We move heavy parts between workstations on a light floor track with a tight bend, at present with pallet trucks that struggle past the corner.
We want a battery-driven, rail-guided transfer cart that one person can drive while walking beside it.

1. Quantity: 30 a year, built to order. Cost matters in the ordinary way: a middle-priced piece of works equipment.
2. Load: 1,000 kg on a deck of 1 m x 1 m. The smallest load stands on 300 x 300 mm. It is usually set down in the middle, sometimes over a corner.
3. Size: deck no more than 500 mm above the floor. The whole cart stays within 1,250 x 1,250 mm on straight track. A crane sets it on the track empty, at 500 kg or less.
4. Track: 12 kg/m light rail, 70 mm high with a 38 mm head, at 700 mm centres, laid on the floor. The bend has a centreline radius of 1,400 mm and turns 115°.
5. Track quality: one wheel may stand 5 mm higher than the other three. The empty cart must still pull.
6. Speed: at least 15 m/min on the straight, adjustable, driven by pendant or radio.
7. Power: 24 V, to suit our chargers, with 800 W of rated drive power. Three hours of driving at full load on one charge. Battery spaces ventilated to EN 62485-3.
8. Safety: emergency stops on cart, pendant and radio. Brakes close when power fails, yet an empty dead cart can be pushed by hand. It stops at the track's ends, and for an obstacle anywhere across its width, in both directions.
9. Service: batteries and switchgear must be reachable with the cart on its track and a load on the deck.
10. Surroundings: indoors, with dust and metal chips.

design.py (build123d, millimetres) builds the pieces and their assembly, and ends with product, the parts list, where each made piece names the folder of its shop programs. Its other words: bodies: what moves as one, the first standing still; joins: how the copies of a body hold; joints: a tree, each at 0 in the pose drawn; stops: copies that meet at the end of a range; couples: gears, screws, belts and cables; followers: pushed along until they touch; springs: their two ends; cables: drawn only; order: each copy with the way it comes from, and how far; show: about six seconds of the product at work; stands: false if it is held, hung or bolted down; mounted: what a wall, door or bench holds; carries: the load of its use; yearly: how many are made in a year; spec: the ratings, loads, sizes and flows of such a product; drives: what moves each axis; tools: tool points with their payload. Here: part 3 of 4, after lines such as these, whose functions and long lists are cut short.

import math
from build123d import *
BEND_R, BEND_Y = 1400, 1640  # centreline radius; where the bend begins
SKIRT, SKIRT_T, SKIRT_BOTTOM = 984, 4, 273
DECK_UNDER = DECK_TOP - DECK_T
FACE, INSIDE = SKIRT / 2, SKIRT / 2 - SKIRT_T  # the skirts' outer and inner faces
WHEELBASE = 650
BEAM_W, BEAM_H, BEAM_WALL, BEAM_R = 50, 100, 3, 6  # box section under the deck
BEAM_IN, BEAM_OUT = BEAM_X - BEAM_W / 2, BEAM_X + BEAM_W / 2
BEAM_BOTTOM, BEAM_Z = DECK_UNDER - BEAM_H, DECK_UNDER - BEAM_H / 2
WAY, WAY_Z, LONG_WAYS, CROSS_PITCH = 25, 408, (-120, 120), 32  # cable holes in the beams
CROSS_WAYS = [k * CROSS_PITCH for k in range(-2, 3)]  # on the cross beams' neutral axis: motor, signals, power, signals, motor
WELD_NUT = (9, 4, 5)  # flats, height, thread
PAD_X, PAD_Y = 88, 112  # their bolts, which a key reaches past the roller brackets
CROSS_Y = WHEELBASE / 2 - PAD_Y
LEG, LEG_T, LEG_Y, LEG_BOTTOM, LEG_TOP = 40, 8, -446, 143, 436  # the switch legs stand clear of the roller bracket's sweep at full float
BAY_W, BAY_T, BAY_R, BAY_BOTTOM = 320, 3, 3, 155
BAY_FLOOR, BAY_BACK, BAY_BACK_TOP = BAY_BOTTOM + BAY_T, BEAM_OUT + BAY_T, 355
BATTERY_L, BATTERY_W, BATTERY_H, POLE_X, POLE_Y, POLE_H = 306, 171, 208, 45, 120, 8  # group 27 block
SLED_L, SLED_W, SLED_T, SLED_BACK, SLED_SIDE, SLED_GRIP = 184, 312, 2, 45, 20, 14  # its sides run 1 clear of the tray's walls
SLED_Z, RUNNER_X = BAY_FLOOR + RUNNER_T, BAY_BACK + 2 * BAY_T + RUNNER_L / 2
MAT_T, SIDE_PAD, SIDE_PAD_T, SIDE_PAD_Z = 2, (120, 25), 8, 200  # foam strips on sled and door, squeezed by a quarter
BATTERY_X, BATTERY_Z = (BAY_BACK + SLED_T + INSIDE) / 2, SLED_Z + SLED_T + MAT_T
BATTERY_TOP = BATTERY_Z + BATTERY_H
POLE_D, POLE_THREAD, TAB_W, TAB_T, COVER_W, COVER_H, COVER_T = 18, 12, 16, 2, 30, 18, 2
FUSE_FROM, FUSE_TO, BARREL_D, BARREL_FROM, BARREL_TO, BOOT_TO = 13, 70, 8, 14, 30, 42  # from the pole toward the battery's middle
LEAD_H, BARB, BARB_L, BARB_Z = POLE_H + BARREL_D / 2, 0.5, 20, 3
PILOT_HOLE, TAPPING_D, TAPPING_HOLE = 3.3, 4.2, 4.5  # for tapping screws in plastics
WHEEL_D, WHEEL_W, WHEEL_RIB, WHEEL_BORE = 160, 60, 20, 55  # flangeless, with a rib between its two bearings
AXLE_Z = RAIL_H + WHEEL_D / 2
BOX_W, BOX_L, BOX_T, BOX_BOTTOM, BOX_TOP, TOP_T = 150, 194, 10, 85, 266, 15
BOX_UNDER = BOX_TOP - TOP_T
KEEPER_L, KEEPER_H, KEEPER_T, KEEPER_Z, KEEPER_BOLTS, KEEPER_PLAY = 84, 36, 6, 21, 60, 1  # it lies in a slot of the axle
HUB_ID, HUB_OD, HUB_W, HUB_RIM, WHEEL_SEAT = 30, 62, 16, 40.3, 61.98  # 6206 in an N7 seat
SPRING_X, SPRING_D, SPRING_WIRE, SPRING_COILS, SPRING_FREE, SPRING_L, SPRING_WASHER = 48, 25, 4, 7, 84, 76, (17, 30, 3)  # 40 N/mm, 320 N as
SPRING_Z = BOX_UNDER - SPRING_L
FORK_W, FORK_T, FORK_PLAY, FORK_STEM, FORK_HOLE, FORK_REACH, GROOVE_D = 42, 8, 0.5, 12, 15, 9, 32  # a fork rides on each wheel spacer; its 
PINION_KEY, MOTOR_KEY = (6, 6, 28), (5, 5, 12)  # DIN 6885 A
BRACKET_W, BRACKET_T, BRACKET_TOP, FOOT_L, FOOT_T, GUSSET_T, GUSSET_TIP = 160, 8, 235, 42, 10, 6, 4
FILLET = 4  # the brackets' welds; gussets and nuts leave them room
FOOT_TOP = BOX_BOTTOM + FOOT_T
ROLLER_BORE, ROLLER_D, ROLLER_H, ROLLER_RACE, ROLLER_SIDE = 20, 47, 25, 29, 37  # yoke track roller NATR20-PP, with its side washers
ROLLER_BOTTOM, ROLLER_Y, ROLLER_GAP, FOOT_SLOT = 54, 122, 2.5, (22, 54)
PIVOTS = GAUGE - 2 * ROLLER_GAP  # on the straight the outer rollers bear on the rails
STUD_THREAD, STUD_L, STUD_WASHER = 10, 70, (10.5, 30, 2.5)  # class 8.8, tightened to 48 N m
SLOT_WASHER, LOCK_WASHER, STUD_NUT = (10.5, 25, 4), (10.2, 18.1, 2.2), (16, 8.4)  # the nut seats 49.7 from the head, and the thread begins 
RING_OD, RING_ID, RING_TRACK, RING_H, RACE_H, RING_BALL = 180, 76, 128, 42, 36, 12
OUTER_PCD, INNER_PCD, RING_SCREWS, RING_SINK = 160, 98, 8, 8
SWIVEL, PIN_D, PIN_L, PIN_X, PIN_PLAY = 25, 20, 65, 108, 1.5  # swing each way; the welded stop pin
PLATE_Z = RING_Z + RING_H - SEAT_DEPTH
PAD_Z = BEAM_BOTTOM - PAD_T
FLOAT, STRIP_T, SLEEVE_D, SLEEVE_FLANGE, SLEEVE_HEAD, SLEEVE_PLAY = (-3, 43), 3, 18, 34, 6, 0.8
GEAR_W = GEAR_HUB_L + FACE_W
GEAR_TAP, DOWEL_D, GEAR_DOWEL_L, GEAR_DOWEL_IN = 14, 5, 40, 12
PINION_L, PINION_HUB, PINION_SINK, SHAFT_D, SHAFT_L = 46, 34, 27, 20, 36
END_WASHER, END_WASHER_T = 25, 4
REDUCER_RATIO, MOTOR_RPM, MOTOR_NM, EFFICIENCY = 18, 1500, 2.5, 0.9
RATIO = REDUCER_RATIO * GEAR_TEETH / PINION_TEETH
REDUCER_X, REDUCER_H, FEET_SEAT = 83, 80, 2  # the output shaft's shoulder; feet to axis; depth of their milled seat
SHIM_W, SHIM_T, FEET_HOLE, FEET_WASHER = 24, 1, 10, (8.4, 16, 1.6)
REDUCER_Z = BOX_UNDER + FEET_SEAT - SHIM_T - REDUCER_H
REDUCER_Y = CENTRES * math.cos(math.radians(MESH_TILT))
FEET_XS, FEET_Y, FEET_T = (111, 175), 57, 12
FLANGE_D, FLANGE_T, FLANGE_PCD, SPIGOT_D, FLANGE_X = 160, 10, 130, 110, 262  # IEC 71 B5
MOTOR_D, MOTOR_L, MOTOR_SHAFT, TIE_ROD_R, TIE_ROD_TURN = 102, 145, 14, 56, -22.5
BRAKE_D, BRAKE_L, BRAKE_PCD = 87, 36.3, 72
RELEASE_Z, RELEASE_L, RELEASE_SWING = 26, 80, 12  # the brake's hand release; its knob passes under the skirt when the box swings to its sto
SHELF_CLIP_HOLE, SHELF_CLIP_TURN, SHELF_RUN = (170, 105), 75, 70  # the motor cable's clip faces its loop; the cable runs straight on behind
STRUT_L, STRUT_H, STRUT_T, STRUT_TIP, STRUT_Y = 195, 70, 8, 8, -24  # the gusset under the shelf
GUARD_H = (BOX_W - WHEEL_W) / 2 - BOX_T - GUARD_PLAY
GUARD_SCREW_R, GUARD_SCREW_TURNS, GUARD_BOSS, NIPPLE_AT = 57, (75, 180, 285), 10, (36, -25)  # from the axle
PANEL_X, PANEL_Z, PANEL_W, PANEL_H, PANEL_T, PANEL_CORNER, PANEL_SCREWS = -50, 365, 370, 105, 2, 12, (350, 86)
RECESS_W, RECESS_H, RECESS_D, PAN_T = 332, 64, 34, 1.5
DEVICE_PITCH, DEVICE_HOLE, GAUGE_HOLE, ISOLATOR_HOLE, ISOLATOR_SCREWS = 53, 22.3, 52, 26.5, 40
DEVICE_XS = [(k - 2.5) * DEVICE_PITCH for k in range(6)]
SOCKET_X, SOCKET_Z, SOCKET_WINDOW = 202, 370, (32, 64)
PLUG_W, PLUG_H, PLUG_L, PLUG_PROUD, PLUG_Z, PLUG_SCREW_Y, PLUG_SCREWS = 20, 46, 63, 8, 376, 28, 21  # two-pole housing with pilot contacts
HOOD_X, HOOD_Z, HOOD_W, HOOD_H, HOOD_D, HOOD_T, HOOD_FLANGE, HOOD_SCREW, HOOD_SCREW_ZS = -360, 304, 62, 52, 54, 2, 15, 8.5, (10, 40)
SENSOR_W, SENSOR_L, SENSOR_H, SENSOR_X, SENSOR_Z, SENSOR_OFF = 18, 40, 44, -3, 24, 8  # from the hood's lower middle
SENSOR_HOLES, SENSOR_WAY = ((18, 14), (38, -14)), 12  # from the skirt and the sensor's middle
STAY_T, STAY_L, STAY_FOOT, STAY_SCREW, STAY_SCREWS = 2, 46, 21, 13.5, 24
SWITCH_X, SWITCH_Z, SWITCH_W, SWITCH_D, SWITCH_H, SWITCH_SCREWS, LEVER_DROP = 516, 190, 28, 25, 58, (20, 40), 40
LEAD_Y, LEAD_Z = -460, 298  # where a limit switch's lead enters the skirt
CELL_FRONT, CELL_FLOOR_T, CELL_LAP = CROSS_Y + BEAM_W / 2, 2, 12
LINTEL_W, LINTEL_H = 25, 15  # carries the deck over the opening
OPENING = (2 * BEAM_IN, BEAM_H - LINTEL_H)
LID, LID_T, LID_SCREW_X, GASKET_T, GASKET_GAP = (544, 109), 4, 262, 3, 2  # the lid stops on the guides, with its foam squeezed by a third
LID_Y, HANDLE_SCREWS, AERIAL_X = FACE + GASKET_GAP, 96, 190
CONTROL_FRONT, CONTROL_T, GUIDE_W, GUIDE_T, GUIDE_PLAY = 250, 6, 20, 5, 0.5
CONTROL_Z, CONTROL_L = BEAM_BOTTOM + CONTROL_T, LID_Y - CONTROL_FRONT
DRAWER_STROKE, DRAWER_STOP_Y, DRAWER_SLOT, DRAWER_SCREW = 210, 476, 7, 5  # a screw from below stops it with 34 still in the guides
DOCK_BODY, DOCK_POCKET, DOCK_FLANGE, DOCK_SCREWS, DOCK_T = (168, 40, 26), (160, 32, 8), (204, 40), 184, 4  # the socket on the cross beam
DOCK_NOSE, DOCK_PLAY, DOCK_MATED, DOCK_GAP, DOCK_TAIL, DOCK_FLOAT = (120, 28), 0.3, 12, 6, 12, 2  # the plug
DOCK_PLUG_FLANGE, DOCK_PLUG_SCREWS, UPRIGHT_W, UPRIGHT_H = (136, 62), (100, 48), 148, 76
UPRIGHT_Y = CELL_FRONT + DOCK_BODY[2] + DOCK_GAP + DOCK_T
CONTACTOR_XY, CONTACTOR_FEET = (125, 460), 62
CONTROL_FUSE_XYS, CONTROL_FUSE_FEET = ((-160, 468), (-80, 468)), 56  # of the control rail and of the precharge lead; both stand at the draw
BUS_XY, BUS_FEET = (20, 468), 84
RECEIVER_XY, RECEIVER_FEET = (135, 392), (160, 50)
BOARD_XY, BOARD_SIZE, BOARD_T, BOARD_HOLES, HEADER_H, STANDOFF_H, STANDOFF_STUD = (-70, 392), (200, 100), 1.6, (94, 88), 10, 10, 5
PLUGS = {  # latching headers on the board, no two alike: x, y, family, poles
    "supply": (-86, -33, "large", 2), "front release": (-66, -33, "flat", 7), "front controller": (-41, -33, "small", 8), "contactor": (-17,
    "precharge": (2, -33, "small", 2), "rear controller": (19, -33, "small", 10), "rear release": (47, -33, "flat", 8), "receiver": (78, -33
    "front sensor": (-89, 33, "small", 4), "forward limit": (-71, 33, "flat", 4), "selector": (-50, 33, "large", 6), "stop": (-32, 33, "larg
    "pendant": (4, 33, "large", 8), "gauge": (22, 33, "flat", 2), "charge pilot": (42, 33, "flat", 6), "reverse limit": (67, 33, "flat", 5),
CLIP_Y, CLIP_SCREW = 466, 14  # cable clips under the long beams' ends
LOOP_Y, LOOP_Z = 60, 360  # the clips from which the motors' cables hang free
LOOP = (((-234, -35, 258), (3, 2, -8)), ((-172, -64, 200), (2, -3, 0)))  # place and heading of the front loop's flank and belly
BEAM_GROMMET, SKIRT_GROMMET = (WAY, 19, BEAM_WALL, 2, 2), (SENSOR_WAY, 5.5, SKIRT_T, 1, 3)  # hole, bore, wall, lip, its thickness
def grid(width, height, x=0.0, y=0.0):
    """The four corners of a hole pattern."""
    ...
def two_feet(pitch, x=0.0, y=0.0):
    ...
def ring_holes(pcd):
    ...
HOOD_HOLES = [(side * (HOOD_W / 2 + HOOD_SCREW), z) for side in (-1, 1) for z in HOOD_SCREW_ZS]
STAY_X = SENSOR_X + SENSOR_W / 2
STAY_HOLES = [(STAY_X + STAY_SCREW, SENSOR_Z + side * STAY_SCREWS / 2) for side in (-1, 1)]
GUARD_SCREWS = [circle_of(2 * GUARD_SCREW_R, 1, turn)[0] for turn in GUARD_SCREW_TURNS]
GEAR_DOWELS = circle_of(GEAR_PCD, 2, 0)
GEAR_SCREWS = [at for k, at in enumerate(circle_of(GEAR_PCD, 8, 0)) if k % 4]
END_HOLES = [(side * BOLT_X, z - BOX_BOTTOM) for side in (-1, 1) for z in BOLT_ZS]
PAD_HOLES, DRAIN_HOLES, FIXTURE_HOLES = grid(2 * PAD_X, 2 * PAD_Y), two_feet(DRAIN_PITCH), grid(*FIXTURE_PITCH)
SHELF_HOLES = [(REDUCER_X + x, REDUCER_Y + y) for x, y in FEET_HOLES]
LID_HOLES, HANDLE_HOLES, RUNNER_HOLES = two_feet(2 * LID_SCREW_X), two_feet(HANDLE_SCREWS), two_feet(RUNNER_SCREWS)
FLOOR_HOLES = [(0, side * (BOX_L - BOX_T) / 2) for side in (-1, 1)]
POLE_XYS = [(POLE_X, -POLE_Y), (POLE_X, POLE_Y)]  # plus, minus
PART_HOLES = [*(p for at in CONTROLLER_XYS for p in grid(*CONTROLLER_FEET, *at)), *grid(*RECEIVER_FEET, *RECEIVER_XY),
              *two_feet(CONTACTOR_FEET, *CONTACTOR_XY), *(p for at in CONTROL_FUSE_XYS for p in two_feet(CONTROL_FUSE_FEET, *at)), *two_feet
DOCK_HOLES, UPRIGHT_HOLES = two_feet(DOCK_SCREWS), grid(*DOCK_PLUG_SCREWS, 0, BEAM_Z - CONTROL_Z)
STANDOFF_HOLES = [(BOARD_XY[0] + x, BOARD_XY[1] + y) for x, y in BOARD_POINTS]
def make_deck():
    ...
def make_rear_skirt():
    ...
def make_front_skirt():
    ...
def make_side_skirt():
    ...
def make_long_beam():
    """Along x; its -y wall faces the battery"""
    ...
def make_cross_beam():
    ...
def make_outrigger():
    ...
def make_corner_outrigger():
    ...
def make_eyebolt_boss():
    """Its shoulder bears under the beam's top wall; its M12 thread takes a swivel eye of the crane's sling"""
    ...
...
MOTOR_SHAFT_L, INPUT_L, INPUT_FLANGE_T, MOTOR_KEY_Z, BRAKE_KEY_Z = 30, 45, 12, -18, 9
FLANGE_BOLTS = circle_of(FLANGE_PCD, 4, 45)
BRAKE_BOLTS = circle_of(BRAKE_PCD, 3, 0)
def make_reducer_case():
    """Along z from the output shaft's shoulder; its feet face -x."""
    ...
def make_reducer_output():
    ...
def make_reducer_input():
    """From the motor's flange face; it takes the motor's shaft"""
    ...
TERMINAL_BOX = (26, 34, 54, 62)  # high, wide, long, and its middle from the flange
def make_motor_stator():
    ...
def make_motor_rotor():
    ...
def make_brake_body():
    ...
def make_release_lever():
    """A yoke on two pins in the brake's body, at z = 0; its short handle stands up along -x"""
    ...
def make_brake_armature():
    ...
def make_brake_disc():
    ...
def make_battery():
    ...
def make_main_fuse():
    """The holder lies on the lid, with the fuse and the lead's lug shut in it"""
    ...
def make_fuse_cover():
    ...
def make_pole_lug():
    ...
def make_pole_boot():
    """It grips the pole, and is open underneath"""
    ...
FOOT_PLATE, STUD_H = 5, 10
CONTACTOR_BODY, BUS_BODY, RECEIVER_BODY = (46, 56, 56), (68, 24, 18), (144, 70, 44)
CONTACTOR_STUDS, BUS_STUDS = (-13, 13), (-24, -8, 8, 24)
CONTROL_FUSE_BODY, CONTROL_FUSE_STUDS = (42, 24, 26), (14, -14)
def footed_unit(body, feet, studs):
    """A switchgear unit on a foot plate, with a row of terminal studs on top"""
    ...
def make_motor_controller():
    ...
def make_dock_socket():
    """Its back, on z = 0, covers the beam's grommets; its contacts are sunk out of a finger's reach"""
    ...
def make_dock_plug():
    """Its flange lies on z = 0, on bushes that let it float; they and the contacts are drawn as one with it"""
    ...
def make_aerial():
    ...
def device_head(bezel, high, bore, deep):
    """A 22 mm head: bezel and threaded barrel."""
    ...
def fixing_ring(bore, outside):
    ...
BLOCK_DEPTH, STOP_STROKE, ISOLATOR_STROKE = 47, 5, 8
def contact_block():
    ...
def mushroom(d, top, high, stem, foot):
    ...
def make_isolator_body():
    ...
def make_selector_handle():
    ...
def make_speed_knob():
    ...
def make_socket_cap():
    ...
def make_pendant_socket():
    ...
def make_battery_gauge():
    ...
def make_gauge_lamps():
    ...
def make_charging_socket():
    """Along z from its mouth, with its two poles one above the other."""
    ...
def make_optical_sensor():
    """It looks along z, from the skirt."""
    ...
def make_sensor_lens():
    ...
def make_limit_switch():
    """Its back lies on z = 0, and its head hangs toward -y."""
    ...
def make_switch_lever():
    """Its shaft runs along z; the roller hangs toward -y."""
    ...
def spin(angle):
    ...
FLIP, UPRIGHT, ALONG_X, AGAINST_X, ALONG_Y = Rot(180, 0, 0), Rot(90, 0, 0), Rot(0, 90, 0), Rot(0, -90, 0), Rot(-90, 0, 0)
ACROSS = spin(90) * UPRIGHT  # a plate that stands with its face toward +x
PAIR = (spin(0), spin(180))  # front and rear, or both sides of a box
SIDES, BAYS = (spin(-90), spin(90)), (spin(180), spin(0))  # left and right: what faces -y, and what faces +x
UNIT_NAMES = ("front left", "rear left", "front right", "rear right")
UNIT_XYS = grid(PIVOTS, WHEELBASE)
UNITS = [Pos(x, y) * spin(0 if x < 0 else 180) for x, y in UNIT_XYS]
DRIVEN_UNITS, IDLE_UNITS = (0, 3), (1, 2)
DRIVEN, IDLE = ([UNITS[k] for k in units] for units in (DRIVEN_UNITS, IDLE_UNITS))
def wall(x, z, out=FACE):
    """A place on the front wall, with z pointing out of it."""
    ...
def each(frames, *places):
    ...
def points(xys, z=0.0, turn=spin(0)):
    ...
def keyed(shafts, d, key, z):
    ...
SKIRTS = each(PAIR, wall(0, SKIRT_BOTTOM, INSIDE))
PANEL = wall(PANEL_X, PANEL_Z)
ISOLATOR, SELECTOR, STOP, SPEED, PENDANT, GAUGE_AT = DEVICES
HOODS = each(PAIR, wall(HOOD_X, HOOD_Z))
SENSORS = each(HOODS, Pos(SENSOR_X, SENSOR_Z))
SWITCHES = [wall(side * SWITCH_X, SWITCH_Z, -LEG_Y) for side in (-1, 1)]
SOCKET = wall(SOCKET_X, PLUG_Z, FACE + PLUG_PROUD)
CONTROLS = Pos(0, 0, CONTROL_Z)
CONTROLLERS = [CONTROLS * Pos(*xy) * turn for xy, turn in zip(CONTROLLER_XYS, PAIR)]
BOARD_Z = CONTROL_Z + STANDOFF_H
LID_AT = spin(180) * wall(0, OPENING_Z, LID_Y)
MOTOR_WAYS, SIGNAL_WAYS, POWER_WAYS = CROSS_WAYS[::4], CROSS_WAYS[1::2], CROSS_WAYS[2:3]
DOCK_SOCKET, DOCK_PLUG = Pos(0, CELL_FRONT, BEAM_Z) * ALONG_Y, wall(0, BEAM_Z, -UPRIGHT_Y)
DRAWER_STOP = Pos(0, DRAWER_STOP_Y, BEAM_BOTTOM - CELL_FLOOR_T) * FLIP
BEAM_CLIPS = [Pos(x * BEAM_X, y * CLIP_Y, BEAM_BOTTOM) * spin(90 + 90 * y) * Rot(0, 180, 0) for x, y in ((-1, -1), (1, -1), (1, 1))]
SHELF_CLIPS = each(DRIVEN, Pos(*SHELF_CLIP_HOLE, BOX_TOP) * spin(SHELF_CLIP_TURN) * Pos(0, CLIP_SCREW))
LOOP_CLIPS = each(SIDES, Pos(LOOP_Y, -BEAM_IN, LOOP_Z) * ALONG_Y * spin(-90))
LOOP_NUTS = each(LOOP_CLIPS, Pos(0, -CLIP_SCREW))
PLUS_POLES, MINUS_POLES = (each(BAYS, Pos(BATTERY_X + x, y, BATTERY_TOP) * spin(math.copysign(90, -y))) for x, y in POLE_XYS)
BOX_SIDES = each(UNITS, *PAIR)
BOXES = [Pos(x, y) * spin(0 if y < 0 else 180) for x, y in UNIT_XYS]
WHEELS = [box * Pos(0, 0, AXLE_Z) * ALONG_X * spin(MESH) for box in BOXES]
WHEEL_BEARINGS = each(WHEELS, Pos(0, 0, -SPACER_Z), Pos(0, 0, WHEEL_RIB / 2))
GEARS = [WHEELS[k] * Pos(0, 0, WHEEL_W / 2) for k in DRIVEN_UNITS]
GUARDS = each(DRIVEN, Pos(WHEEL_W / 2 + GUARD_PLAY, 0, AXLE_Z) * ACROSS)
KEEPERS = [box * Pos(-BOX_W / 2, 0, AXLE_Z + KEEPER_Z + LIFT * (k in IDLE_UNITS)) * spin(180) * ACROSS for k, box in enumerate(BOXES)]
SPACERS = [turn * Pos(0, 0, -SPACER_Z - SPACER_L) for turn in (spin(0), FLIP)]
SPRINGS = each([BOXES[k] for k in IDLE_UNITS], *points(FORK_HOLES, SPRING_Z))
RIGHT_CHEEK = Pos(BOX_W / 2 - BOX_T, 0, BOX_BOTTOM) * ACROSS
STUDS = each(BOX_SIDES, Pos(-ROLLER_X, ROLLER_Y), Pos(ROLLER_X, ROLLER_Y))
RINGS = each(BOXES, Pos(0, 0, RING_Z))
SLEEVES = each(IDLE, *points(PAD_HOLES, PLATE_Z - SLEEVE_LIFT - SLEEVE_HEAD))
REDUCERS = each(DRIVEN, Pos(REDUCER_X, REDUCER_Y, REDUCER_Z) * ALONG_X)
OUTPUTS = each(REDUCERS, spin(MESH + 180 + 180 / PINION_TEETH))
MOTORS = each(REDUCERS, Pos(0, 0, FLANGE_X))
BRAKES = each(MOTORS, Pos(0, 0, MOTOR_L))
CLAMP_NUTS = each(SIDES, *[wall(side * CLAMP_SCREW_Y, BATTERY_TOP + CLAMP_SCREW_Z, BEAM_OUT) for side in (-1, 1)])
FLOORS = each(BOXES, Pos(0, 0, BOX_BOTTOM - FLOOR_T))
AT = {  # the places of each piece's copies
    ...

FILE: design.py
    "Battery mat": each(BAYS, Pos(BATTERY_X, 0, SLED_Z + SLED_T)),
    "Battery pad": each(BAYS, *[Pos(x, 0, SIDE_PAD_Z) * ACROSS for x in (BAY_BACK + SLED_T, INSIDE - SIDE_PAD_T)]),
    "Battery": each(BAYS, Pos(BATTERY_X, 0, BATTERY_Z)),
    "Main fuse": PLUS_POLES,
    "Fuse cover": PLUS_POLES,
    "Pole lug": MINUS_POLES,
    "Pole boot": MINUS_POLES,
    "Pole screw": each(BAYS, *points([(BATTERY_X + x, y) for x, y in POLE_XYS], BATTERY_TOP + POLE_H + TAB_T)),
    "Battery clamp": each(BAYS, Pos(BEAM_OUT, 0, BATTERY_TOP)),
    "Clamp screw": each(CLAMP_NUTS, Pos(0, 0, BAY_T)),
    "Rivet nut": CLAMP_NUTS[:2] + LOOP_NUTS + CLAMP_NUTS[2:] + each([DOCK_SOCKET], *points(DOCK_HOLES)),
    "Weld nut": each(BEAM_CLIPS, Pos(0, -CLIP_SCREW, -BEAM_WALL) * FLIP) + [DRAWER_STOP],
    "Beam grommet": each(SIDES, *[wall(x, WAY_Z, BEAM_IN) * FLIP for x in LONG_WAYS]) + [wall(x, BEAM_Z, -CROSS_Y + BEAM_W / 2) for x in CROSS_WAYS]
    + [wall(x, BEAM_Z, CROSS_Y + side * BEAM_W / 2) * turn for x in POWER_WAYS + SIGNAL_WAYS for side, turn in ((1, spin(0)), (-1, FLIP))],
    "Battery grommet": each(SIDES, *[wall(x, WAY_Z, BEAM_OUT) for x in LONG_WAYS]),
    **{f"{seal} grommet": [DOCK_SOCKET * Pos(x, 0) for x in ways] for seal, ways in (("Motor", MOTOR_WAYS), ("Power", POWER_WAYS), ("Signal", SIGNAL_WAYS))},
    "Cable clip": SHELF_CLIPS + BEAM_CLIPS + LOOP_CLIPS,
    "Loop screw": each(LOOP_NUTS, Pos(0, 0, 2 * CLIP_T)),
    "Clip screw": each(SHELF_CLIPS + BEAM_CLIPS, Pos(0, -CLIP_SCREW, 2 * CLIP_T)),

    "Panel screw": each([PANEL], *points(grid(*PANEL_SCREWS), PANEL_T)),
    "Isolator screw": each([ISOLATOR], *points([(0, -ISOLATOR_SCREWS / 2), (0, ISOLATOR_SCREWS / 2)])),
    "Socket screw": each([SOCKET], *[Pos(-PLUG_W / 2, side * PLUG_SCREWS / 2, -PLUG_PROUD - SKIRT_T - PLUG_SCREW_Y) * AGAINST_X for side in (-1, 1)]),
    "Sensor hood": each(PAIR, Pos(HOOD_X, -FACE, HOOD_Z + HOOD_H) * Rot(0, 180, 0)),
    "Hood screw": each(HOODS, *points(HOOD_HOLES, HOOD_T)),
    "Sensor stay": each(HOODS, Pos(STAY_X, SENSOR_Z)),
    "Stay screw": each(HOODS, *points(STAY_HOLES, STAY_T)),
    "Optical sensor": SENSORS,
    "Sensor lens": SENSORS,
    "Sensor screw": each(SENSORS, *[Pos(-SENSOR_W / 2, y, z) * AGAINST_X for z, y in SENSOR_HOLES]),
    "Sensor nut": each(SENSORS, *[Pos(SENSOR_W / 2 + STAY_T, y, z) * ALONG_X for z, y in SENSOR_HOLES]),
    "Skirt grommet": SENSORS + [SIDES[0] * wall(-LEAD_Y, LEAD_Z), SIDES[1] * wall(LEAD_Y, LEAD_Z)],
    "Switch leg": [Pos(-FACE, LEG_Y, LEG_BOTTOM) * spin(180) * UPRIGHT, wall(FACE, LEG_BOTTOM, -LEG_Y - LEG_T)],
    "Limit switch": SWITCHES,
    "Switch lever": [switch * Pos(0, -LEVER_DROP, SWITCH_D / 2) * turn for switch, turn in zip(SWITCHES, (AGAINST_X, ALONG_X))],
    "Switch screw": each(SWITCHES, *points(grid(*SWITCH_SCREWS), SWITCH_D)),

    "Drawer guide": points(two_feet(OPENING[0] - GUIDE_W, 0, LID_Y - CONTROL_L / 2), CONTROL_Z + GUIDE_PLAY, spin(90)),
    "Control plate screw": each([LID_AT], *points(LID_HOLES, LID_T)),
    "Handle screw": each([LID_AT], *points(HANDLE_HOLES, 0, FLIP)),
    "Motor controller": CONTROLLERS,

    "Control fuse": points(CONTROL_FUSE_XYS, CONTROL_Z),
    "Dock socket screw": each([DOCK_SOCKET], *points(DOCK_HOLES, DOCK_T)),
    "Dock plug screw": each([DOCK_PLUG], *points(grid(*DOCK_PLUG_SCREWS), DOCK_T)),
    "Switchgear screw": points(PART_HOLES, CONTROL_Z + FOOT_PLATE),
    "Standoff": points(STANDOFF_HOLES, CONTROL_Z),
    "Board screw": points(STANDOFF_HOLES, BOARD_Z + BOARD_T),

    "Keeper cheek": [BOXES[k] * spin(180) * RIGHT_CHEEK for k in DRIVEN_UNITS],
    "Idle keeper cheek": [BOXES[k] * spin(180) * RIGHT_CHEEK for k in IDLE_UNITS],
    "Drive cheek": each(DRIVEN, RIGHT_CHEEK),
    "Plain cheek": [BOXES[k] * RIGHT_CHEEK for k in IDLE_UNITS],
    "Box end": each(BOX_SIDES, wall(0, BOX_BOTTOM, BOX_L / 2 - BOX_T)),
    "Box floor": FLOORS,
    "Floor screw": each(FLOORS, *points(FLOOR_HOLES, 0, FLIP)),
    "Drive box top": each(DRIVEN, Pos(0, 0, BOX_UNDER)),
    "Shelf gusset": each(DRIVEN, Pos(BOX_W / 2, STRUT_Y + STRUT_T, BOX_UNDER) * UPRIGHT),
    "Idle box top": each(IDLE, Pos(0, 0, BOX_UNDER)),
    "Stop pin": each(UNITS, Pos(PIN_X, 0, BOX_UNDER)),
    "Drive wheel": [WHEELS[k] for k in DRIVEN_UNITS],
    "Idle wheel": [WHEELS[k] for k in IDLE_UNITS],
    "Wheel bearing outer ring": WHEEL_BEARINGS,
    "Wheel bearing inner ring": WHEEL_BEARINGS,
    "Hub spacer": each(WHEELS, Pos(0, 0, -WHEEL_RIB / 2)),
    "Wheel spacer": each([WHEELS[k] for k in DRIVEN_UNITS], *SPACERS),
    "Grooved spacer": each([WHEELS[k] for k in IDLE_UNITS], *SPACERS),
    "Spring fork": each(SPRINGS, Pos(-FORK_T / 2, 0, AXLE_Z - SPRING_Z) * ACROSS),
    "Spring seat": each(SPRINGS, Pos(0, 0, -SPRING_WASHER[2])),
    "Wheel spring": SPRINGS,
    "Axle": each(BOXES, Pos(0, 0, AXLE_Z) * ALONG_X * spin(180)),
    "Axle keeper": KEEPERS,
    "Keeper bolt": each(KEEPERS, *points([(-KEEPER_BOLTS / 2, 0), (KEEPER_BOLTS / 2, 0)], KEEPER_T)),
    "Bracket plate": each(BOX_SIDES, Pos(0, BOX_L / 2 + BRACKET_T, FOOT_TOP) * UPRIGHT),
    "Bracket foot": each(BOX_SIDES, Pos(0, BOX_L / 2, BOX_BOTTOM)),
    "Bracket gusset": each(BOX_SIDES, *[Pos(x, BOX_L / 2 + BRACKET_T, FOOT_TOP) * ACROSS for x in (FILLET - BRACKET_W / 2, BRACKET_W / 2 - FILLET - GUSSET_T)]),
    "Bracket bolt": each(BOX_SIDES, *[Pos(x, BOX_L / 2 + BRACKET_T, BOX_BOTTOM + z) * ALONG_Y for x, z in END_HOLES]),
    "Guide roller": each(STUDS, Pos(0, 0, ROLLER_BOTTOM)),
    "Roller bearing inner ring": each(STUDS, Pos(0, 0, ROLLER_BOTTOM)),
    "Roller washer": each(STUDS, Pos(0, 0, ROLLER_BOTTOM - STUD_WASHER[2])),
    "Roller stud": each(STUDS, Pos(0, 0, ROLLER_BOTTOM - STUD_WASHER[2]) * FLIP),
    "Roller bush": each(STUDS, Pos(0, 0, BOX_BOTTOM) * FLIP),
    "Slot washer": each(STUDS, Pos(0, 0, FOOT_TOP)),
    "Lock washer": each(STUDS, Pos(0, 0, FOOT_TOP + SLOT_WASHER[2])),
    "Stud nut": each(STUDS, Pos(0, 0, FOOT_TOP + SLOT_WASHER[2] + LOCK_WASHER[2])),

    "Slewing inner race": RINGS,
    "Slewing outer race": RINGS,
    "Inner race screw": each(RINGS, *points(ring_holes(INNER_PCD), RACE_H - RING_SINK)),
    "Outer race screw": each(RINGS, *points(ring_holes(OUTER_PCD), RING_H - RACE_H + RING_SINK, FLIP)),
    "Fixed swivel plate": each(DRIVEN, Pos(0, 0, PLATE_Z)),
    "Pad bolt": each(DRIVEN, *points(PAD_HOLES, PLATE_Z, FLIP)),
    "Floating swivel plate": each(IDLE, Pos(0, 0, PLATE_Z)),
    "Wear strip": each(IDLE, *points([(0, -PAD_Y), (0, PAD_Y)], PAD_Z - STRIP_T)),
    "Float sleeve": SLEEVES,
    "Sleeve screw": each(SLEEVES, FLIP),

    "Wheel gear": GEARS,
    "Gear dowel": each(GEARS, *points(GEAR_DOWELS, -GEAR_DOWEL_IN)),
    "Gear screw": each(GEARS, *points(GEAR_SCREWS, GEAR_W)),
    "Gear case": GUARDS,
    "Felt ring": GUARDS,
    "Gear case screw": each(GUARDS, *points(GUARD_SCREWS, GUARD_H + BOX_T)),
    "Grease nipple": each(GUARDS, Pos(*NIPPLE_AT, GUARD_H + BOX_T) * spin(180)),
    "Reducer case": REDUCERS,
    "Reducer output": OUTPUTS,
    "Reducer input": MOTORS,
    "Foot shim": each(REDUCERS, *[Pos(-REDUCER_H, side * FEET_Y, sum(FEET_XS) / 2) * AGAINST_X for side in (-1, 1)]),
    "Reducer washer": each(DRIVEN, *points(SHELF_HOLES, BOX_TOP)),
    "Reducer screw": each(DRIVEN, *points(SHELF_HOLES, BOX_TOP + FEET_WASHER[2])),
    "Pinion": each(OUTPUTS, Pos(0, 0, -PINION_L)),
    "Pinion key": keyed(OUTPUTS, SHAFT_D, PINION_KEY, -SHAFT_L / 2),
    "Pinion washer": each(OUTPUTS, Pos(0, 0, -SHAFT_L - END_WASHER_T)),
    "Pinion screw": each(OUTPUTS, Pos(0, 0, -SHAFT_L - END_WASHER_T) * FLIP),
    "Motor stator": MOTORS,
    "Motor rotor": MOTORS,
    "Motor key": keyed(MOTORS, MOTOR_SHAFT, MOTOR_KEY, MOTOR_KEY_Z),
    "Motor bolt": each(MOTORS, *points(FLANGE_BOLTS, FLANGE_T)),
    "Brake body": BRAKES,
    "Brake armature": BRAKES,
    "Brake disc": BRAKES,
    "Release lever": each(BRAKES, Pos(0, 0, RELEASE_Z)),
    "Brake key": keyed(BRAKES, MOTOR_SHAFT, MOTOR_KEY, BRAKE_KEY_Z),
    "Brake screw": each(BRAKES, *points(BRAKE_BOLTS, BRAKE_L)),
}


if __name__ == "__main__":
    straight_rail = make_straight_rail()
    side_skirt = make_side_skirt()
    long_beam = make_long_beam()
    cross_beam = make_cross_beam()
    outrigger = make_outrigger()
    corner_outrigger = make_corner_outrigger()
    eyebolt_boss = make_eyebolt_boss()
    swivel_pad = make_swivel_pad()
    battery_tray = make_battery_tray()
    tray_wall = make_tray_wall()
    tray_back = make_tray_back()
    door_sill = make_door_sill()
    bay_door = make_bay_door()
    fixed_hinge_leaf = hinge_leaf(1, (0, 2, 4))
    door_hinge_leaf = hinge_leaf(-1, (1, 3))
    hinge_pin = make_hinge_pin()
    door_screw = pan_screw(6, 12)
    sled_runner = make_sled_runner()
    runner_screw = pan_screw(TAPPING_D, 13)
    battery_sled = make_battery_sled()
    sled_tail = make_sled_tail()
    tail_screw = cap_screw(8, 10)
    battery_mat = make_battery_mat()
    battery_pad = make_battery_pad()
    battery = make_battery()
    main_fuse = make_main_fuse()
    fuse_cover = make_fuse_cover()
    pole_lug = make_pole_lug()
    pole_boot = make_pole_boot()
    pole_screw = button_screw(8, 12)
    battery_clamp = make_battery_clamp()
    clamp_screw = pan_screw(6, 16)
    rivet_nut = make_rivet_nut()
    weld_nut = hexagon(*WELD_NUT)
    beam_grommet = grommet(*BEAM_GROMMET)
    battery_grommet = sealing_grommet("Battery")
    motor_grommet = sealing_grommet("Motor")
    power_grommet = sealing_grommet("Power")
    signal_grommet = sealing_grommet("Signal")
    cable_clip = make_cable_clip()
    clip_screw = pan_screw(5, 12)
    loop_screw = pan_screw(6, 16)
    switch_leg = make_switch_leg()
    socket_screw = pan_screw(5, 25)
    panel_screw = pan_screw(4, 8)
    isolator_screw = pan_screw(4, 10)
    sensor_hood = make_sensor_hood()
    hood_screw = pan_screw(4, 8)
    sensor_stay = make_sensor_stay()
    stay_screw = pan_screw(4, 8)
    optical_sensor = make_optical_sensor()
    sensor_lens = make_sensor_lens()
    sensor_screw = pan_screw(4, 25)
    sensor_nut = hexagon(7, 3.2, 4)
    skirt_grommet = grommet(*SKIRT_GROMMET)
    limit_switch = make_limit_switch()
    switch_lever = make_switch_lever()
    switch_screw = pan_screw(4, 30)
    drawer_guide = make_drawer_guide()
    control_plate_screw = pan_screw(6, 12)
    handle_screw = pan_screw(5, 12)
    motor_controller = make_motor_controller()
    control_fuse = footed_unit(CONTROL_FUSE_BODY, two_feet(CONTROL_FUSE_FEET), CONTROL_FUSE_STUDS)
    dock_socket_screw = pan_screw(6, 16)
    dock_plug_screw = pan_screw(5, 10)
    switchgear_screw = pan_screw(4, 10)
    standoff = make_standoff()
    board_screw = pan_screw(3, 6)
    keeper_cheek = make_keeper_cheek()
    idle_keeper_cheek = make_idle_keeper_cheek()
    drive_cheek = make_drive_cheek()
    plain_cheek = make_plain_cheek()
    box_end = make_box_end()
    box_floor = make_box_floor()
    floor_screw = pan_screw(4, 10)
    drive_box_top = make_drive_box_top()
    shelf_gusset = make_shelf_gusset()
    idle_box_top = make_idle_box_top()
    stop_pin = make_stop_pin()
    drive_wheel = make_drive_wheel()
    idle_wheel = make_idle_wheel()
    wheel_bearing_outer_ring = ring(HUB_RIM + 0.1, HUB_OD, HUB_W)
    wheel_bearing_inner_ring = ring(HUB_ID, HUB_RIM, HUB_W)
    hub_spacer = make_hub_spacer()
    wheel_spacer = make_wheel_spacer()
    grooved_spacer = make_grooved_spacer()
    spring_fork = make_spring_fork()
    spring_seat = ring(*SPRING_WASHER)
    wheel_spring = make_wheel_spring()
    axle = make_axle()
    axle_keeper = make_axle_keeper()
    keeper_bolt = flange_bolt(8, 16)
    bracket_plate = make_bracket_plate()
    bracket_foot = make_bracket_foot()
    bracket_gusset = make_bracket_gusset()
    bracket_bolt = flange_bolt(10, 20)
    guide_roller = make_guide_roller()
    roller_bearing_inner_ring = make_roller_bearing_inner_ring()
    roller_washer = ring(*STUD_WASHER)
    roller_stud = flange_bolt(STUD_THREAD, STUD_L)
    roller_bush = make_roller_bush()
    slot_washer = ring(*SLOT_WASHER)
    lock_washer = make_lock_washer()
    stud_nut = hexagon(*STUD_NUT, STUD_THREAD)
    slewing_inner_race = make_slewing_inner_race()
    slewing_outer_race = make_slewing_outer_race()
    inner_race_screw = cap_screw(8, 40)
    outer_race_screw = cap_screw(8, 40)
    fixed_swivel_plate = make_fixed_swivel_plate()
    pad_bolt = cap_screw(12, 30)
    floating_swivel_plate = make_floating_swivel_plate()
    wear_strip = make_wear_strip()
    float_sleeve = make_float_sleeve()
    sleeve_screw = cap_screw(12, 40)
    wheel_gear = make_wheel_gear()
    gear_dowel = make_gear_dowel()
    gear_screw = button_screw(5, 40)
    gear_case = make_gear_case()
    felt_ring = make_felt_ring()
    gear_case_screw = pan_screw(TAPPING_D, 19)
    grease_nipple = make_grease_nipple()
    reducer_case = make_reducer_case()
    reducer_output = make_reducer_output()
    reducer_input = make_reducer_input()
    foot_shim = make_foot_shim()
    reducer_washer = ring(*FEET_WASHER)
    reducer_screw = cap_screw(8, 30)
    pinion = make_pinion()
    pinion_key = parallel_key(PINION_KEY)
    pinion_washer = make_pinion_washer()
    pinion_screw = cap_screw(6, 20)
    motor_stator = make_motor_stator()
    motor_rotor = make_motor_rotor()
    motor_key = parallel_key(MOTOR_KEY)
    motor_bolt = cap_screw(8, 25)
    brake_body = make_brake_body()
    brake_armature = make_brake_armature()
    brake_disc = make_brake_disc()
    release_lever = make_release_lever()
    brake_key = parallel_key(MOTOR_KEY)
    brake_screw = cap_screw(4, 45)
    assembly = Compound(children=[
        *[at * straight_rail for at in AT["Straight rail"]],  # Straight rail
        Pos(BEND_R, BEND_Y) * make_outer_rail(),  # Outer rail-1
        Pos(BEND_R, BEND_Y) * make_inner_rail(),  # Inner rail-1
        Pos(0, 0, DECK_UNDER) * make_deck(),  # Deck-1
        SKIRTS[0] * make_front_skirt(),  # Front skirt-1
        SKIRTS[1] * make_rear_skirt(),  # Rear skirt-1
        *[at * side_skirt for at in AT["Side skirt"]],  # Side skirt
        *[at * long_beam for at in AT["Long beam"]],  # Long beam
        *[at * cross_beam for at in AT["Cross beam"]],  # Cross beam
        *[at * outrigger for at in AT["Outrigger"]],  # Outrigger
        *[at * corner_outrigger for at in AT["Corner outrigger"]],  # Corner outrigger
        *[at * eyebolt_boss for at in AT["Eyebolt boss"]],  # Eyebolt boss
        *[at * swivel_pad for at in AT["Swivel pad"]],  # Swivel pad
        *[at * battery_tray for at in AT["Battery tray"]],  # Battery tray
        *[at * tray_wall for at in AT["Tray wall"]],  # Tray wall
        *[at * tray_back for at in AT["Tray back"]],  # Tray back
        *[at * door_sill for at in AT["Door sill"]],  # Door sill
        *[at * bay_door for at in AT["Bay door"]],  # Bay door
        *[at * fixed_hinge_leaf for at in AT["Fixed hinge leaf"]],  # Fixed hinge leaf
        *[at * door_hinge_leaf for at in AT["Door hinge leaf"]],  # Door hinge leaf
        *[at * hinge_pin for at in AT["Hinge pin"]],  # Hinge pin
        *[at * door_screw for at in AT["Door screw"]],  # Door screw
        *[at * sled_runner for at in AT["Sled runner"]],  # Sled runner
        *[at * runner_screw for at in AT["Runner screw"]],  # Runner screw
        *[at * battery_sled for at in AT["Battery sled"]],  # Battery sled
        *[at * sled_tail for at in AT["Sled tail"]],  # Sled tail
        *[at * tail_screw for at in AT["Tail screw"]],  # Tail screw
        *[at * battery_mat for at in AT["Battery mat"]],  # Battery mat
        *[at * battery_pad for at in AT["Battery pad"]],  # Battery pad
        *[at * battery for at in AT["Battery"]],  # Battery
        *[at * main_fuse for at in AT["Main fuse"]],  # Main fuse
        *[at * fuse_cover for at in AT["Fuse cover"]],  # Fuse cover
        *[at * pole_lug for at in AT["Pole lug"]],  # Pole lug
        *[at * pole_boot for at in AT["Pole boot"]],  # Pole boot
        *[at * pole_screw for at in AT["Pole screw"]],  # Pole screw
        *[at * battery_clamp for at in AT["Battery clamp"]],  # Battery clamp
        *[at * clamp_screw for at in AT["Clamp screw"]],  # Clamp screw
        *[at * rivet_nut for at in AT["Rivet nut"]],  # Rivet nut
        *[at * weld_nut for at in AT["Weld nut"]],  # Weld nut
        *[at * beam_grommet for at in AT["Beam grommet"]],  # Beam grommet
        *[at * battery_grommet for at in AT["Battery grommet"]],  # Battery grommet
        *[at * motor_grommet for at in AT["Motor grommet"]],  # Motor grommet
        *[at * power_grommet for at in AT["Power grommet"]],  # Power grommet
        *[at * signal_grommet for at in AT["Signal grommet"]],  # Signal grommet
        *[at * cable_clip for at in AT["Cable clip"]],  # Cable clip
        *[at * clip_screw for at in AT["Clip screw"]],  # Clip screw
        *[at * loop_screw for at in AT["Loop screw"]],  # Loop screw
        *[at * switch_leg for at in AT["Switch leg"]],  # Switch leg
        Pos(SOCKET_X + PLUG_W / 2, -INSIDE, SOCKET_Z) * ACROSS * make_socket_lug(),  # Socket lug-1
        SOCKET * make_charging_socket(),  # Charging socket-1
        *[at * socket_screw for at in AT["Socket screw"]],  # Socket screw
        PANEL * make_panel_frame(),  # Panel frame-1
        PANEL * Pos(0, 0, -RECESS_D - PAN_T) * make_panel_pan(),  # Panel pan-1
        *[at * panel_screw for at in AT["Panel screw"]],  # Panel screw
        ISOLATOR * make_isolator_body(),  # Isolator body-1
        ISOLATOR * mushroom(54, 54, 16, 14, ISOLATOR_STROKE - PAN_T),  # Isolator knob-1
        *[at * isolator_screw for at in AT["Isolator screw"]],  # Isolator screw
        SELECTOR * device_head(29.5, 9, 23.1, 8),  # Selector head-1
        SELECTOR * make_selector_handle(),  # Selector handle-1
        SELECTOR * fixing_ring(22, 29),  # Selector ring-1
        SELECTOR * contact_block(),  # Selector contacts-1
        STOP * device_head(29.5, 11, 16.1, 8 + STOP_STROKE),  # Stop head-1
        STOP * mushroom(40, 29, 13, 16, 3),  # Stop button-1
        STOP * fixing_ring(22, 29),  # Stop ring-1
        STOP * contact_block(),  # Stop contacts-1
        SPEED * device_head(29.5, 12, 10.1, 8),  # Speed head-1
        SPEED * make_speed_knob(),  # Speed knob-1
        SPEED * fixing_ring(22, 29),  # Speed ring-1
        SPEED * contact_block(),  # Speed potentiometer-1
        PENDANT * make_pendant_socket(),  # Pendant socket-1
        PENDANT * make_socket_cap(),  # Socket cap-1
        PENDANT * fixing_ring(22, 29),  # Pendant ring-1
        GAUGE_AT * make_battery_gauge(),  # Battery gauge-1
        GAUGE_AT * make_gauge_lamps(),  # Gauge lamps-1
        GAUGE_AT * fixing_ring(GAUGE_HOLE - 0.5, 60),  # Gauge ring-1
        *[at * sensor_hood for at in AT["Sensor hood"]],  # Sensor hood
        *[at * hood_screw for at in AT["Hood screw"]],  # Hood screw
        *[at * sensor_stay for at in AT["Sensor stay"]],  # Sensor stay
        *[at * stay_screw for at in AT["Stay screw"]],  # Stay screw
        *[at * optical_sensor for at in AT["Optical sensor"]],  # Optical sensor
        *[at * sensor_lens for at in AT["Sensor lens"]],  # Sensor lens
        *[at * sensor_screw for at in AT["Sensor screw"]],  # Sensor screw
        *[at * sensor_nut for at in AT["Sensor nut"]],  # Sensor nut
        *[at * skirt_grommet for at in AT["Skirt grommet"]],  # Skirt grommet
        *[at * limit_switch for at in AT["Limit switch"]],  # Limit switch
        *[at * switch_lever for at in AT["Switch lever"]],  # Switch lever
        *[at * switch_screw for at in AT["Switch screw"]],  # Switch screw
        *[at * drawer_guide for at in AT["Drawer guide"]],  # Drawer guide
        Pos(0, 0, BEAM_BOTTOM - CELL_FLOOR_T) * make_cell_floor(),  # Cell floor-1
        Pos(0, INSIDE - LINTEL_W / 2, DECK_UNDER - LINTEL_H) * make_lintel(),  # Lintel-1
        LID_AT * Pos(0, 0, -GASKET_GAP) * make_lid_gasket(),  # Lid gasket-1
        Pos(0, 0, BEAM_BOTTOM) * make_control_plate(),  # Control plate-1
        wall(0, CONTROL_Z, -UPRIGHT_Y - CONTROL_T) * make_dock_upright(),  # Dock upright-1
        DOCK_PLUG * make_dock_plug(),  # Dock plug-1
        DOCK_SOCKET * make_dock_socket(),  # Dock socket-1
        DRAWER_STOP * Pos(0, 0, WELD_NUT[1]) * pan_screw(DRAWER_SCREW, 10),  # Drawer stop-1
        LID_AT * make_drawer_lid(),  # Drawer lid-1
        LID_AT * Pos(0, 0, LID_T) * make_drawer_handle(),  # Drawer handle-1
        LID_AT * Pos(-AERIAL_X, 0, LID_T) * make_aerial(),  # Aerial-1
        LID_AT * Pos(-AERIAL_X, 0) * FLIP * hexagon(14, 4, 10),  # Aerial nut-1
        *[at * control_plate_screw for at in AT["Control plate screw"]],  # Control plate screw
        *[at * handle_screw for at in AT["Handle screw"]],  # Handle screw
        *[at * motor_controller for at in AT["Motor controller"]],  # Motor controller
        *[at * control_fuse for at in AT["Control fuse"]],  # Control fuse
        *[at * dock_socket_screw for at in AT["Dock socket screw"]],  # Dock socket screw
        *[at * dock_plug_screw for at in AT["Dock plug screw"]],  # Dock plug screw
        CONTROLS * Pos(*CONTACTOR_XY) * footed_unit(CONTACTOR_BODY, two_feet(CONTACTOR_FEET), CONTACTOR_STUDS),  # Main contactor-1
        CONTROLS * Pos(*BUS_XY) * footed_unit(BUS_BODY, two_feet(BUS_FEET), BUS_STUDS),  # Negative bus-1
        CONTROLS * Pos(*RECEIVER_XY) * footed_unit(RECEIVER_BODY, grid(*RECEIVER_FEET), ()),  # Radio receiver-1
        *[at * switchgear_screw for at in AT["Switchgear screw"]],  # Switchgear screw
        Pos(*BOARD_XY, BOARD_Z) * make_relay_board(),  # Relay board-1
        *[at * standoff for at in AT["Standoff"]],  # Standoff
        *[at * board_screw for at in AT["Board screw"]],  # Board screw
        *[at * keeper_cheek for at in AT["Keeper cheek"]],  # Keeper cheek
        *[at * idle_keeper_cheek for at in AT["Idle keeper cheek"]],  # Idle keeper cheek
        *[at * drive_cheek for at in AT["Drive cheek"]],  # Drive cheek
        *[at * plain_cheek for at in AT["Plain cheek"]],  # Plain cheek
        *[at * box_end for at in AT["Box end"]],  # Box end
        *[at * box_floor for at in AT["Box floor"]],  # Box floor
        *[at * floor_screw for at in AT["Floor screw"]],  # Floor screw
        *[at * drive_box_top for at in AT["Drive box top"]],  # Drive box top
        *[at * shelf_gusset for at in AT["Shelf gusset"]],  # Shelf gusset
        *[at * idle_box_top for at in AT["Idle box top"]],  # Idle box top
        *[at * stop_pin for at in AT["Stop pin"]],  # Stop pin
        *[at * drive_wheel for at in AT["Drive wheel"]],  # Drive wheel
        *[at * idle_wheel for at in AT["Idle wheel"]],  # Idle wheel
        *[at * wheel_bearing_outer_ring for at in AT["Wheel bearing outer ring"]],  # Wheel bearing outer ring
        *[at * wheel_bearing_inner_ring for at in AT["Wheel bearing inner ring"]],  # Wheel bearing inner ring
        *[at * hub_spacer for at in AT["Hub spacer"]],  # Hub spacer
        *[at * wheel_spacer for at in AT["Wheel spacer"]],  # Wheel spacer
        *[at * grooved_spacer for at in AT["Grooved spacer"]],  # Grooved spacer
        *[at * spring_fork for at in AT["Spring fork"]],  # Spring fork
        *[at * spring_seat for at in AT["Spring seat"]],  # Spring seat
        *[at * wheel_spring for at in AT["Wheel spring"]],  # Wheel spring
        *[at * axle for at in AT["Axle"]],  # Axle
        *[at * axle_keeper for at in AT["Axle keeper"]],  # Axle keeper
        *[at * keeper_bolt for at in AT["Keeper bolt"]],  # Keeper bolt
        *[at * bracket_plate for at in AT["Bracket plate"]],  # Bracket plate
        *[at * bracket_foot for at in AT["Bracket foot"]],  # Bracket foot
        *[at * bracket_gusset for at in AT["Bracket gusset"]],  # Bracket gusset
        *[at * bracket_bolt for at in AT["Bracket bolt"]],  # Bracket bolt
        *[at * guide_roller for at in AT["Guide roller"]],  # Guide roller
        *[at * roller_bearing_inner_ring for at in AT["Roller bearing inner ring"]],  # Roller bearing inner ring
        *[at * roller_washer for at in AT["Roller washer"]],  # Roller washer
        *[at * roller_stud for at in AT["Roller stud"]],  # Roller stud
        *[at * roller_bush for at in AT["Roller bush"]],  # Roller bush
        *[at * slot_washer for at in AT["Slot washer"]],  # Slot washer
        *[at * lock_washer for at in AT["Lock washer"]],  # Lock washer
        *[at * stud_nut for at in AT["Stud nut"]],  # Stud nut
        *[at * slewing_inner_race for at in AT["Slewing inner race"]],  # Slewing inner race
        *[at * slewing_outer_race for at in AT["Slewing outer race"]],  # Slewing outer race
        *[at * inner_race_screw for at in AT["Inner race screw"]],  # Inner race screw
        *[at * outer_race_screw for at in AT["Outer race screw"]],  # Outer race screw
        *[at * fixed_swivel_plate for at in AT["Fixed swivel plate"]],  # Fixed swivel plate
        *[at * pad_bolt for at in AT["Pad bolt"]],  # Pad bolt
        *[at * floating_swivel_plate for at in AT["Floating swivel plate"]],  # Floating swivel plate
        *[at * wear_strip for at in AT["Wear strip"]],  # Wear strip
        *[at * float_sleeve for at in AT["Float sleeve"]],  # Float sleeve
        *[at * sleeve_screw for at in AT["Sleeve screw"]],  # Sleeve screw
        *[at * wheel_gear for at in AT["Wheel gear"]],  # Wheel gear
        *[at * gear_dowel for at in AT["Gear dowel"]],  # Gear dowel
        *[at * gear_screw for at in AT["Gear screw"]],  # Gear screw
        *[at * gear_case for at in AT["Gear case"]],  # Gear case
        *[at * felt_ring for at in AT["Felt ring"]],  # Felt ring
        *[at * gear_case_screw for at in AT["Gear case screw"]],  # Gear case screw
        *[at * grease_nipple for at in AT["Grease nipple"]],  # Grease nipple
        *[at * reducer_case for at in AT["Reducer case"]],  # Reducer case
        *[at * reducer_output for at in AT["Reducer output"]],  # Reducer output
        *[at * reducer_input for at in AT["Reducer input"]],  # Reducer input
        *[at * foot_shim for at in AT["Foot shim"]],  # Foot shim
        *[at * reducer_washer for at in AT["Reducer washer"]],  # Reducer washer
        *[at * reducer_screw for at in AT["Reducer screw"]],  # Reducer screw
        *[at * pinion for at in AT["Pinion"]],  # Pinion
        *[at * pinion_key for at in AT["Pinion key"]],  # Pinion key
        *[at * pinion_washer for at in AT["Pinion washer"]],  # Pinion washer

        *[at * pinion_screw for at in AT["Pinion screw"]],  # Pinion screw
        *[at * motor_stator for at in AT["Motor stator"]],  # Motor stator
        *[at * motor_rotor for at in AT["Motor rotor"]],  # Motor rotor
        *[at * motor_key for at in AT["Motor key"]],  # Motor key
        *[at * motor_bolt for at in AT["Motor bolt"]],  # Motor bolt
        *[at * brake_body for at in AT["Brake body"]],  # Brake body
        *[at * brake_armature for at in AT["Brake armature"]],  # Brake armature
        *[at * brake_disc for at in AT["Brake disc"]],  # Brake disc
        *[at * release_lever for at in AT["Release lever"]],  # Release lever
        *[at * brake_key for at in AT["Brake key"]],  # Brake key
        *[at * brake_screw for at in AT["Brake screw"]],  # Brake screw
    ])


# ---------------------------------------------------------------- Running the bend

TO_BEND, LEAD_R = BEND_Y + WHEELBASE / 2, BEND_R + PIVOTS / 2  # the front left box's way to the bend, and its radius there
BACK_RUN, BEND_RUN, SHOW_TURN = -500, 89, 22  # at both ends of the run the first rollers are at the rails' end
WHEEL_SPEED = MOTOR_RPM * 6 / RATIO  # degrees a second
CART_SPEED = math.radians(WHEEL_SPEED) * WHEEL_D / 2
WHEEL_NM = round(MOTOR_NM * RATIO * EFFICIENCY)
DOOR_SWING, DOOR_SCREW_TURNS = 190.8, 20 * 360  # the open door leans on the deck's edge, 7 degrees past its dead centre


def root(f, low, high):
    for _ in range(40):
        middle = (low + high) / 2
        low, high = (middle, high) if (f(middle) > 0) == (f(low) > 0) else (low, middle)
    return low


def off_rail(p, radius):
    """How far a point (x + yj) lies to the left of a rail's middle."""
    p -= complex(BEND_R, BEND_Y)
    return abs(p) - radius if p.imag > 0 else -p.real - radius


def pose(run):
    """Joint values and the boxes' places after a run along the outer rail, with every rail midway between its rollers."""
    turn = lambda angle: complex(math.cos(math.radians(angle)), math.sin(math.radians(angle)))
    slide, bend = min(run, TO_BEND), math.degrees(max(run - TO_BEND, 0) / LEAD_R)
    lead = complex(BEND_R, slide - WHEELBASE / 2) - LEAD_R * turn(-bend)

    def seat(p, radius):
        gaps = lambda heading: [off_rail(p + end * ROLLER_Y * 1j * turn(heading), radius) for end in (1, -1)]
        heading = root(lambda h: gaps(h)[0] - gaps(h)[1], -bend - 50, -bend + 20)
        return heading, gaps(heading)[0]

    frame = root(lambda h: seat(lead + complex(PIVOTS, WHEELBASE) * turn(h), INNER_R)[1], -bend - 30, -bend + 5)
    values, places = {"travel.slide": slide, "travel.turn": bend, "front left swivel": -bend - frame}, [lead]
    for k, (name, (x, y)) in list(enumerate(zip(UNIT_NAMES, UNIT_XYS)))[1:]:
        radius, out = (OUTER_R, -1) if x < 0 else (INNER_R, 1)
        pivot = lambda shift: lead + complex(x + PIVOTS / 2 + out * shift, y + WHEELBASE / 2) * turn(frame)
        if k in IDLE_UNITS:
            values[f"{name} float"] = root(lambda s: seat(pivot(s), radius)[1], *FLOAT)
        places.append(pivot(values.get(f"{name} float", 0)))
        values[f"{name} swivel"] = seat(places[-1], radius)[0] - frame
    return values, places


def show():
    first, settled = BEND_Y - WHEELBASE / 2 - ROLLER_Y, TO_BEND + 4 * ROLLER_Y
    runs = [*range(round(first), round(settled), 50), settled, TO_BEND + math.radians(SHOW_TURN) * LEAD_R]
    steps = [{"move": {"selector": 45, "speed knob": 270}, "seconds": 0.5}]
    done, before, rolled = 0, [complex(x, y) for x, y in UNIT_XYS], [0] * 4
    for run in runs:
        values, places = pose(run)
        rolled = [way + abs(now - then) for way, now, then in zip(rolled, places, before)]
        for k, name in enumerate(UNIT_NAMES):
            values[f"{name} wheel"] = math.degrees(rolled[k] / (WHEEL_D / 2))
            for n in range(4 * k, 4 * k + 4):
                values[f"roller {n + 1}"] = math.copysign(math.degrees(rolled[k] / (ROLLER_D / 2)), STUDS[n].position.X - UNIT_XYS[k][0])
        steps.append({"move": {joint: round(value, 2) for joint, value in values.items()}, "seconds": round((run - done) / CART_SPEED, 2), "steady": True})
        done, before = run, places
    return steps


# ---------------------------------------------------------------- Wiring

def holder(at):
    """The body that carries a point of the harness."""
    if abs(at.X) > BATTERY_X + POLE_X - 1 and abs(at.Y) < POLE_Y:
        return f"{'left' if at.X < 0 else 'right'} battery"
    return "control drawer" if at.Y > UPRIGHT_Y and abs(at.X) < BEAM_IN and at.Z > BEAM_BOTTOM else "frame"


def waypoint(at, way, body=None):
    return [body or holder(at), [round(v, 1) for v in at], [round(v, 3) for v in way]]


def cable(d, finish, corners, body=None):
    """Straight runs, with a bend of a little over three diameters' radius at each corner."""
    corners = [Vector(corner) for corner in corners]
    ways = [(after - corner).normalized() for corner, after in zip(corners, corners[1:])]
    through = [(corners[0], ways[0])]
    for corner, into, out in zip(corners[1:], ways, ways[1:]):
        cut = 3.3 * d * math.tan(math.radians(into.get_angle(out)) / 2)
        through += [(corner - into * cut, into), (corner + out * cut, out)][:2 if cut > 0.1 else 1]
    through.append((corners[-1], ways[-1]))
    return {"d": d, "finish": finish, "through": [waypoint(at, way, body) for at, way in through]}


def lug(xy, body, x):
    """Where a cable's lug lies on a unit's stud."""
    return (xy[0] + x, xy[1], CONTROL_Z + body[2] + STUD_H + 3.5)


def down_to(terminal, back, z):
    """The last two corners of a cable that slopes down to a lug, from further back along y."""
    return [(terminal[0], terminal[1] + back, z), terminal]


def drop(terminal, z):
    """The last two corners of a cable that comes down on to a terminal."""
    return [(*terminal[:2], z), terminal]


def header(name, z):
    x, y = PLUGS[name][:2]
    return drop((BOARD_XY[0] + x, BOARD_XY[1] + y, BOARD_Z + BOARD_T + HEADER_H), z)


def from_pole(k, end):
    """From a battery's fuse (end -1) or minus lug (end 1) to the long beam, in a loop that pays out the sled's stroke."""
    x, z = BATTERY_X + POLE_X, BATTERY_TOP + LEAD_H
    start, over, leg = (BARREL_TO, z + 19, BEAM_OUT + 50) if end > 0 else (FUSE_TO, z, BEAM_OUT + 35)
    corners = [(x, end * (POLE_Y - start), z), (x, end * 30, z), (x - 40, -end * 50, over), (leg, -end * 50, over), (leg, end * POLE_Y, WAY_Z), (BEAM_OUT, end * POLE_Y, WAY_Z)]
    return [(BAYS[k] * Pos(corner)).position for corner in corners]


def in_lane(x, lane, *ys):
    """Straight through the cross beams; lane is the cable's place in the grommet."""
    return [(x + lane[0], y, BEAM_Z - lane[1]) for y in ys]


def to_dock(x, lane, start=-CELL_FRONT - 30):
    return in_lane(x, lane, start, CELL_FRONT, CELL_FRONT + DOCK_POCKET[2])


def from_dock(x, lane):
    """The same lead goes on from the back of the drawer's plug."""
    y = UPRIGHT_Y + CONTROL_T + DOCK_TAIL
    return in_lane(x * DOCK_NOSE[0] / DOCK_POCKET[0], lane, y, y + 30)


def from_panel(device, depth, dx=0):
    x, y = PANEL_X + DEVICE_XS[device] + dx, RECESS_D - FACE + depth
    return [(x, y, PANEL_Z), (x, y + 35, PANEL_Z)]


def from_socket(dx, dz):
    return [(SOCKET_X + dx, y, PLUG_Z + dz) for y in (PLUG_L - FACE - PLUG_PROUD, -400)]


def past_clip(x, y, lane, to):
    """Through the clip under a long beam's end, round the swivel pad, and along the beam to y = to."""
    z, along, turn = BEAM_BOTTOM - CLIP_BORE / 2 - CLIP_T, y * (CLIP_Y + lane), x * (BEAM_IN - 25 - lane)
    return [(x * (BEAM_OUT + 5), along, z), (turn, along, z), (turn, to, z)]


def from_sensor(end, to):
    x, z = -end * (HOOD_X + SENSOR_X), HOOD_Z + SENSOR_Z
    return [(x, end * (FACE + SENSOR_OFF), z), (x, end * (CLIP_Y - 2.5), z), *past_clip(end, end, -2.5, to)]


def from_switch(side):
    x, y = side * SWITCH_X, LEG_Y - SWITCH_D / 2
    return [(x, y, SWITCH_Z + SWITCH_H / 2 + 10), (x, y, SWITCH_Z + SWITCH_H), (x + side * 3, LEAD_Y, LEAD_Z), (side * (INSIDE - 20), LEAD_Y, LEAD_Z),
            (side * (BEAM_OUT + 50), -CLIP_Y - 2.5, LEAD_Z), *past_clip(side, -1, 2.5, -320)]


def drive_cables(k):
    """Motor, brake and release switch: down through the clip on the long beam, then in a hanging loop to the clip at the shelf's edge."""
    box, middle = f"{UNIT_NAMES[DRIVEN_UNITS[k]]} box", CLIP_BORE / 2 + CLIP_T
    motor, lid = REDUCER_X + FLANGE_X, REDUCER_Z + MOTOR_D / 2 + TERMINAL_BOX[0]
    terminals, switch = motor + TERMINAL_BOX[3], (motor + MOTOR_L + 16, REDUCER_Y, REDUCER_Z + BRAKE_D / 2 + 10)
    on = lambda place, *corners: [(place * Pos(corner)).position for corner in corners]
    main = cable(10, "black rubber", to_dock(MOTOR_WAYS[k], (0, 0), CROSS_Y - 60)[::-1] + on(LOOP_CLIPS[k], (WAY_Z - LOOP_Z, 0, middle), (0, 0, middle)))
    main["through"] += [waypoint(*on(PAIR[k], at, Vector(way).normalized())) for at, way in LOOP]
    main["through"] += cable(10, "", on(SHELF_CLIPS[k], (0, 0, middle), (-SHELF_RUN, 0, middle))
                             + on(DRIVEN[k], (motor - 40, REDUCER_Y, lid + 36), *drop((terminals, REDUCER_Y, lid), lid + 36)), box)["through"]
    return [main, cable(4, "grey rubber", on(DRIVEN[k], (terminals + TERMINAL_BOX[2] / 2, REDUCER_Y, lid - 8), *drop(switch, lid - 8)), box)]
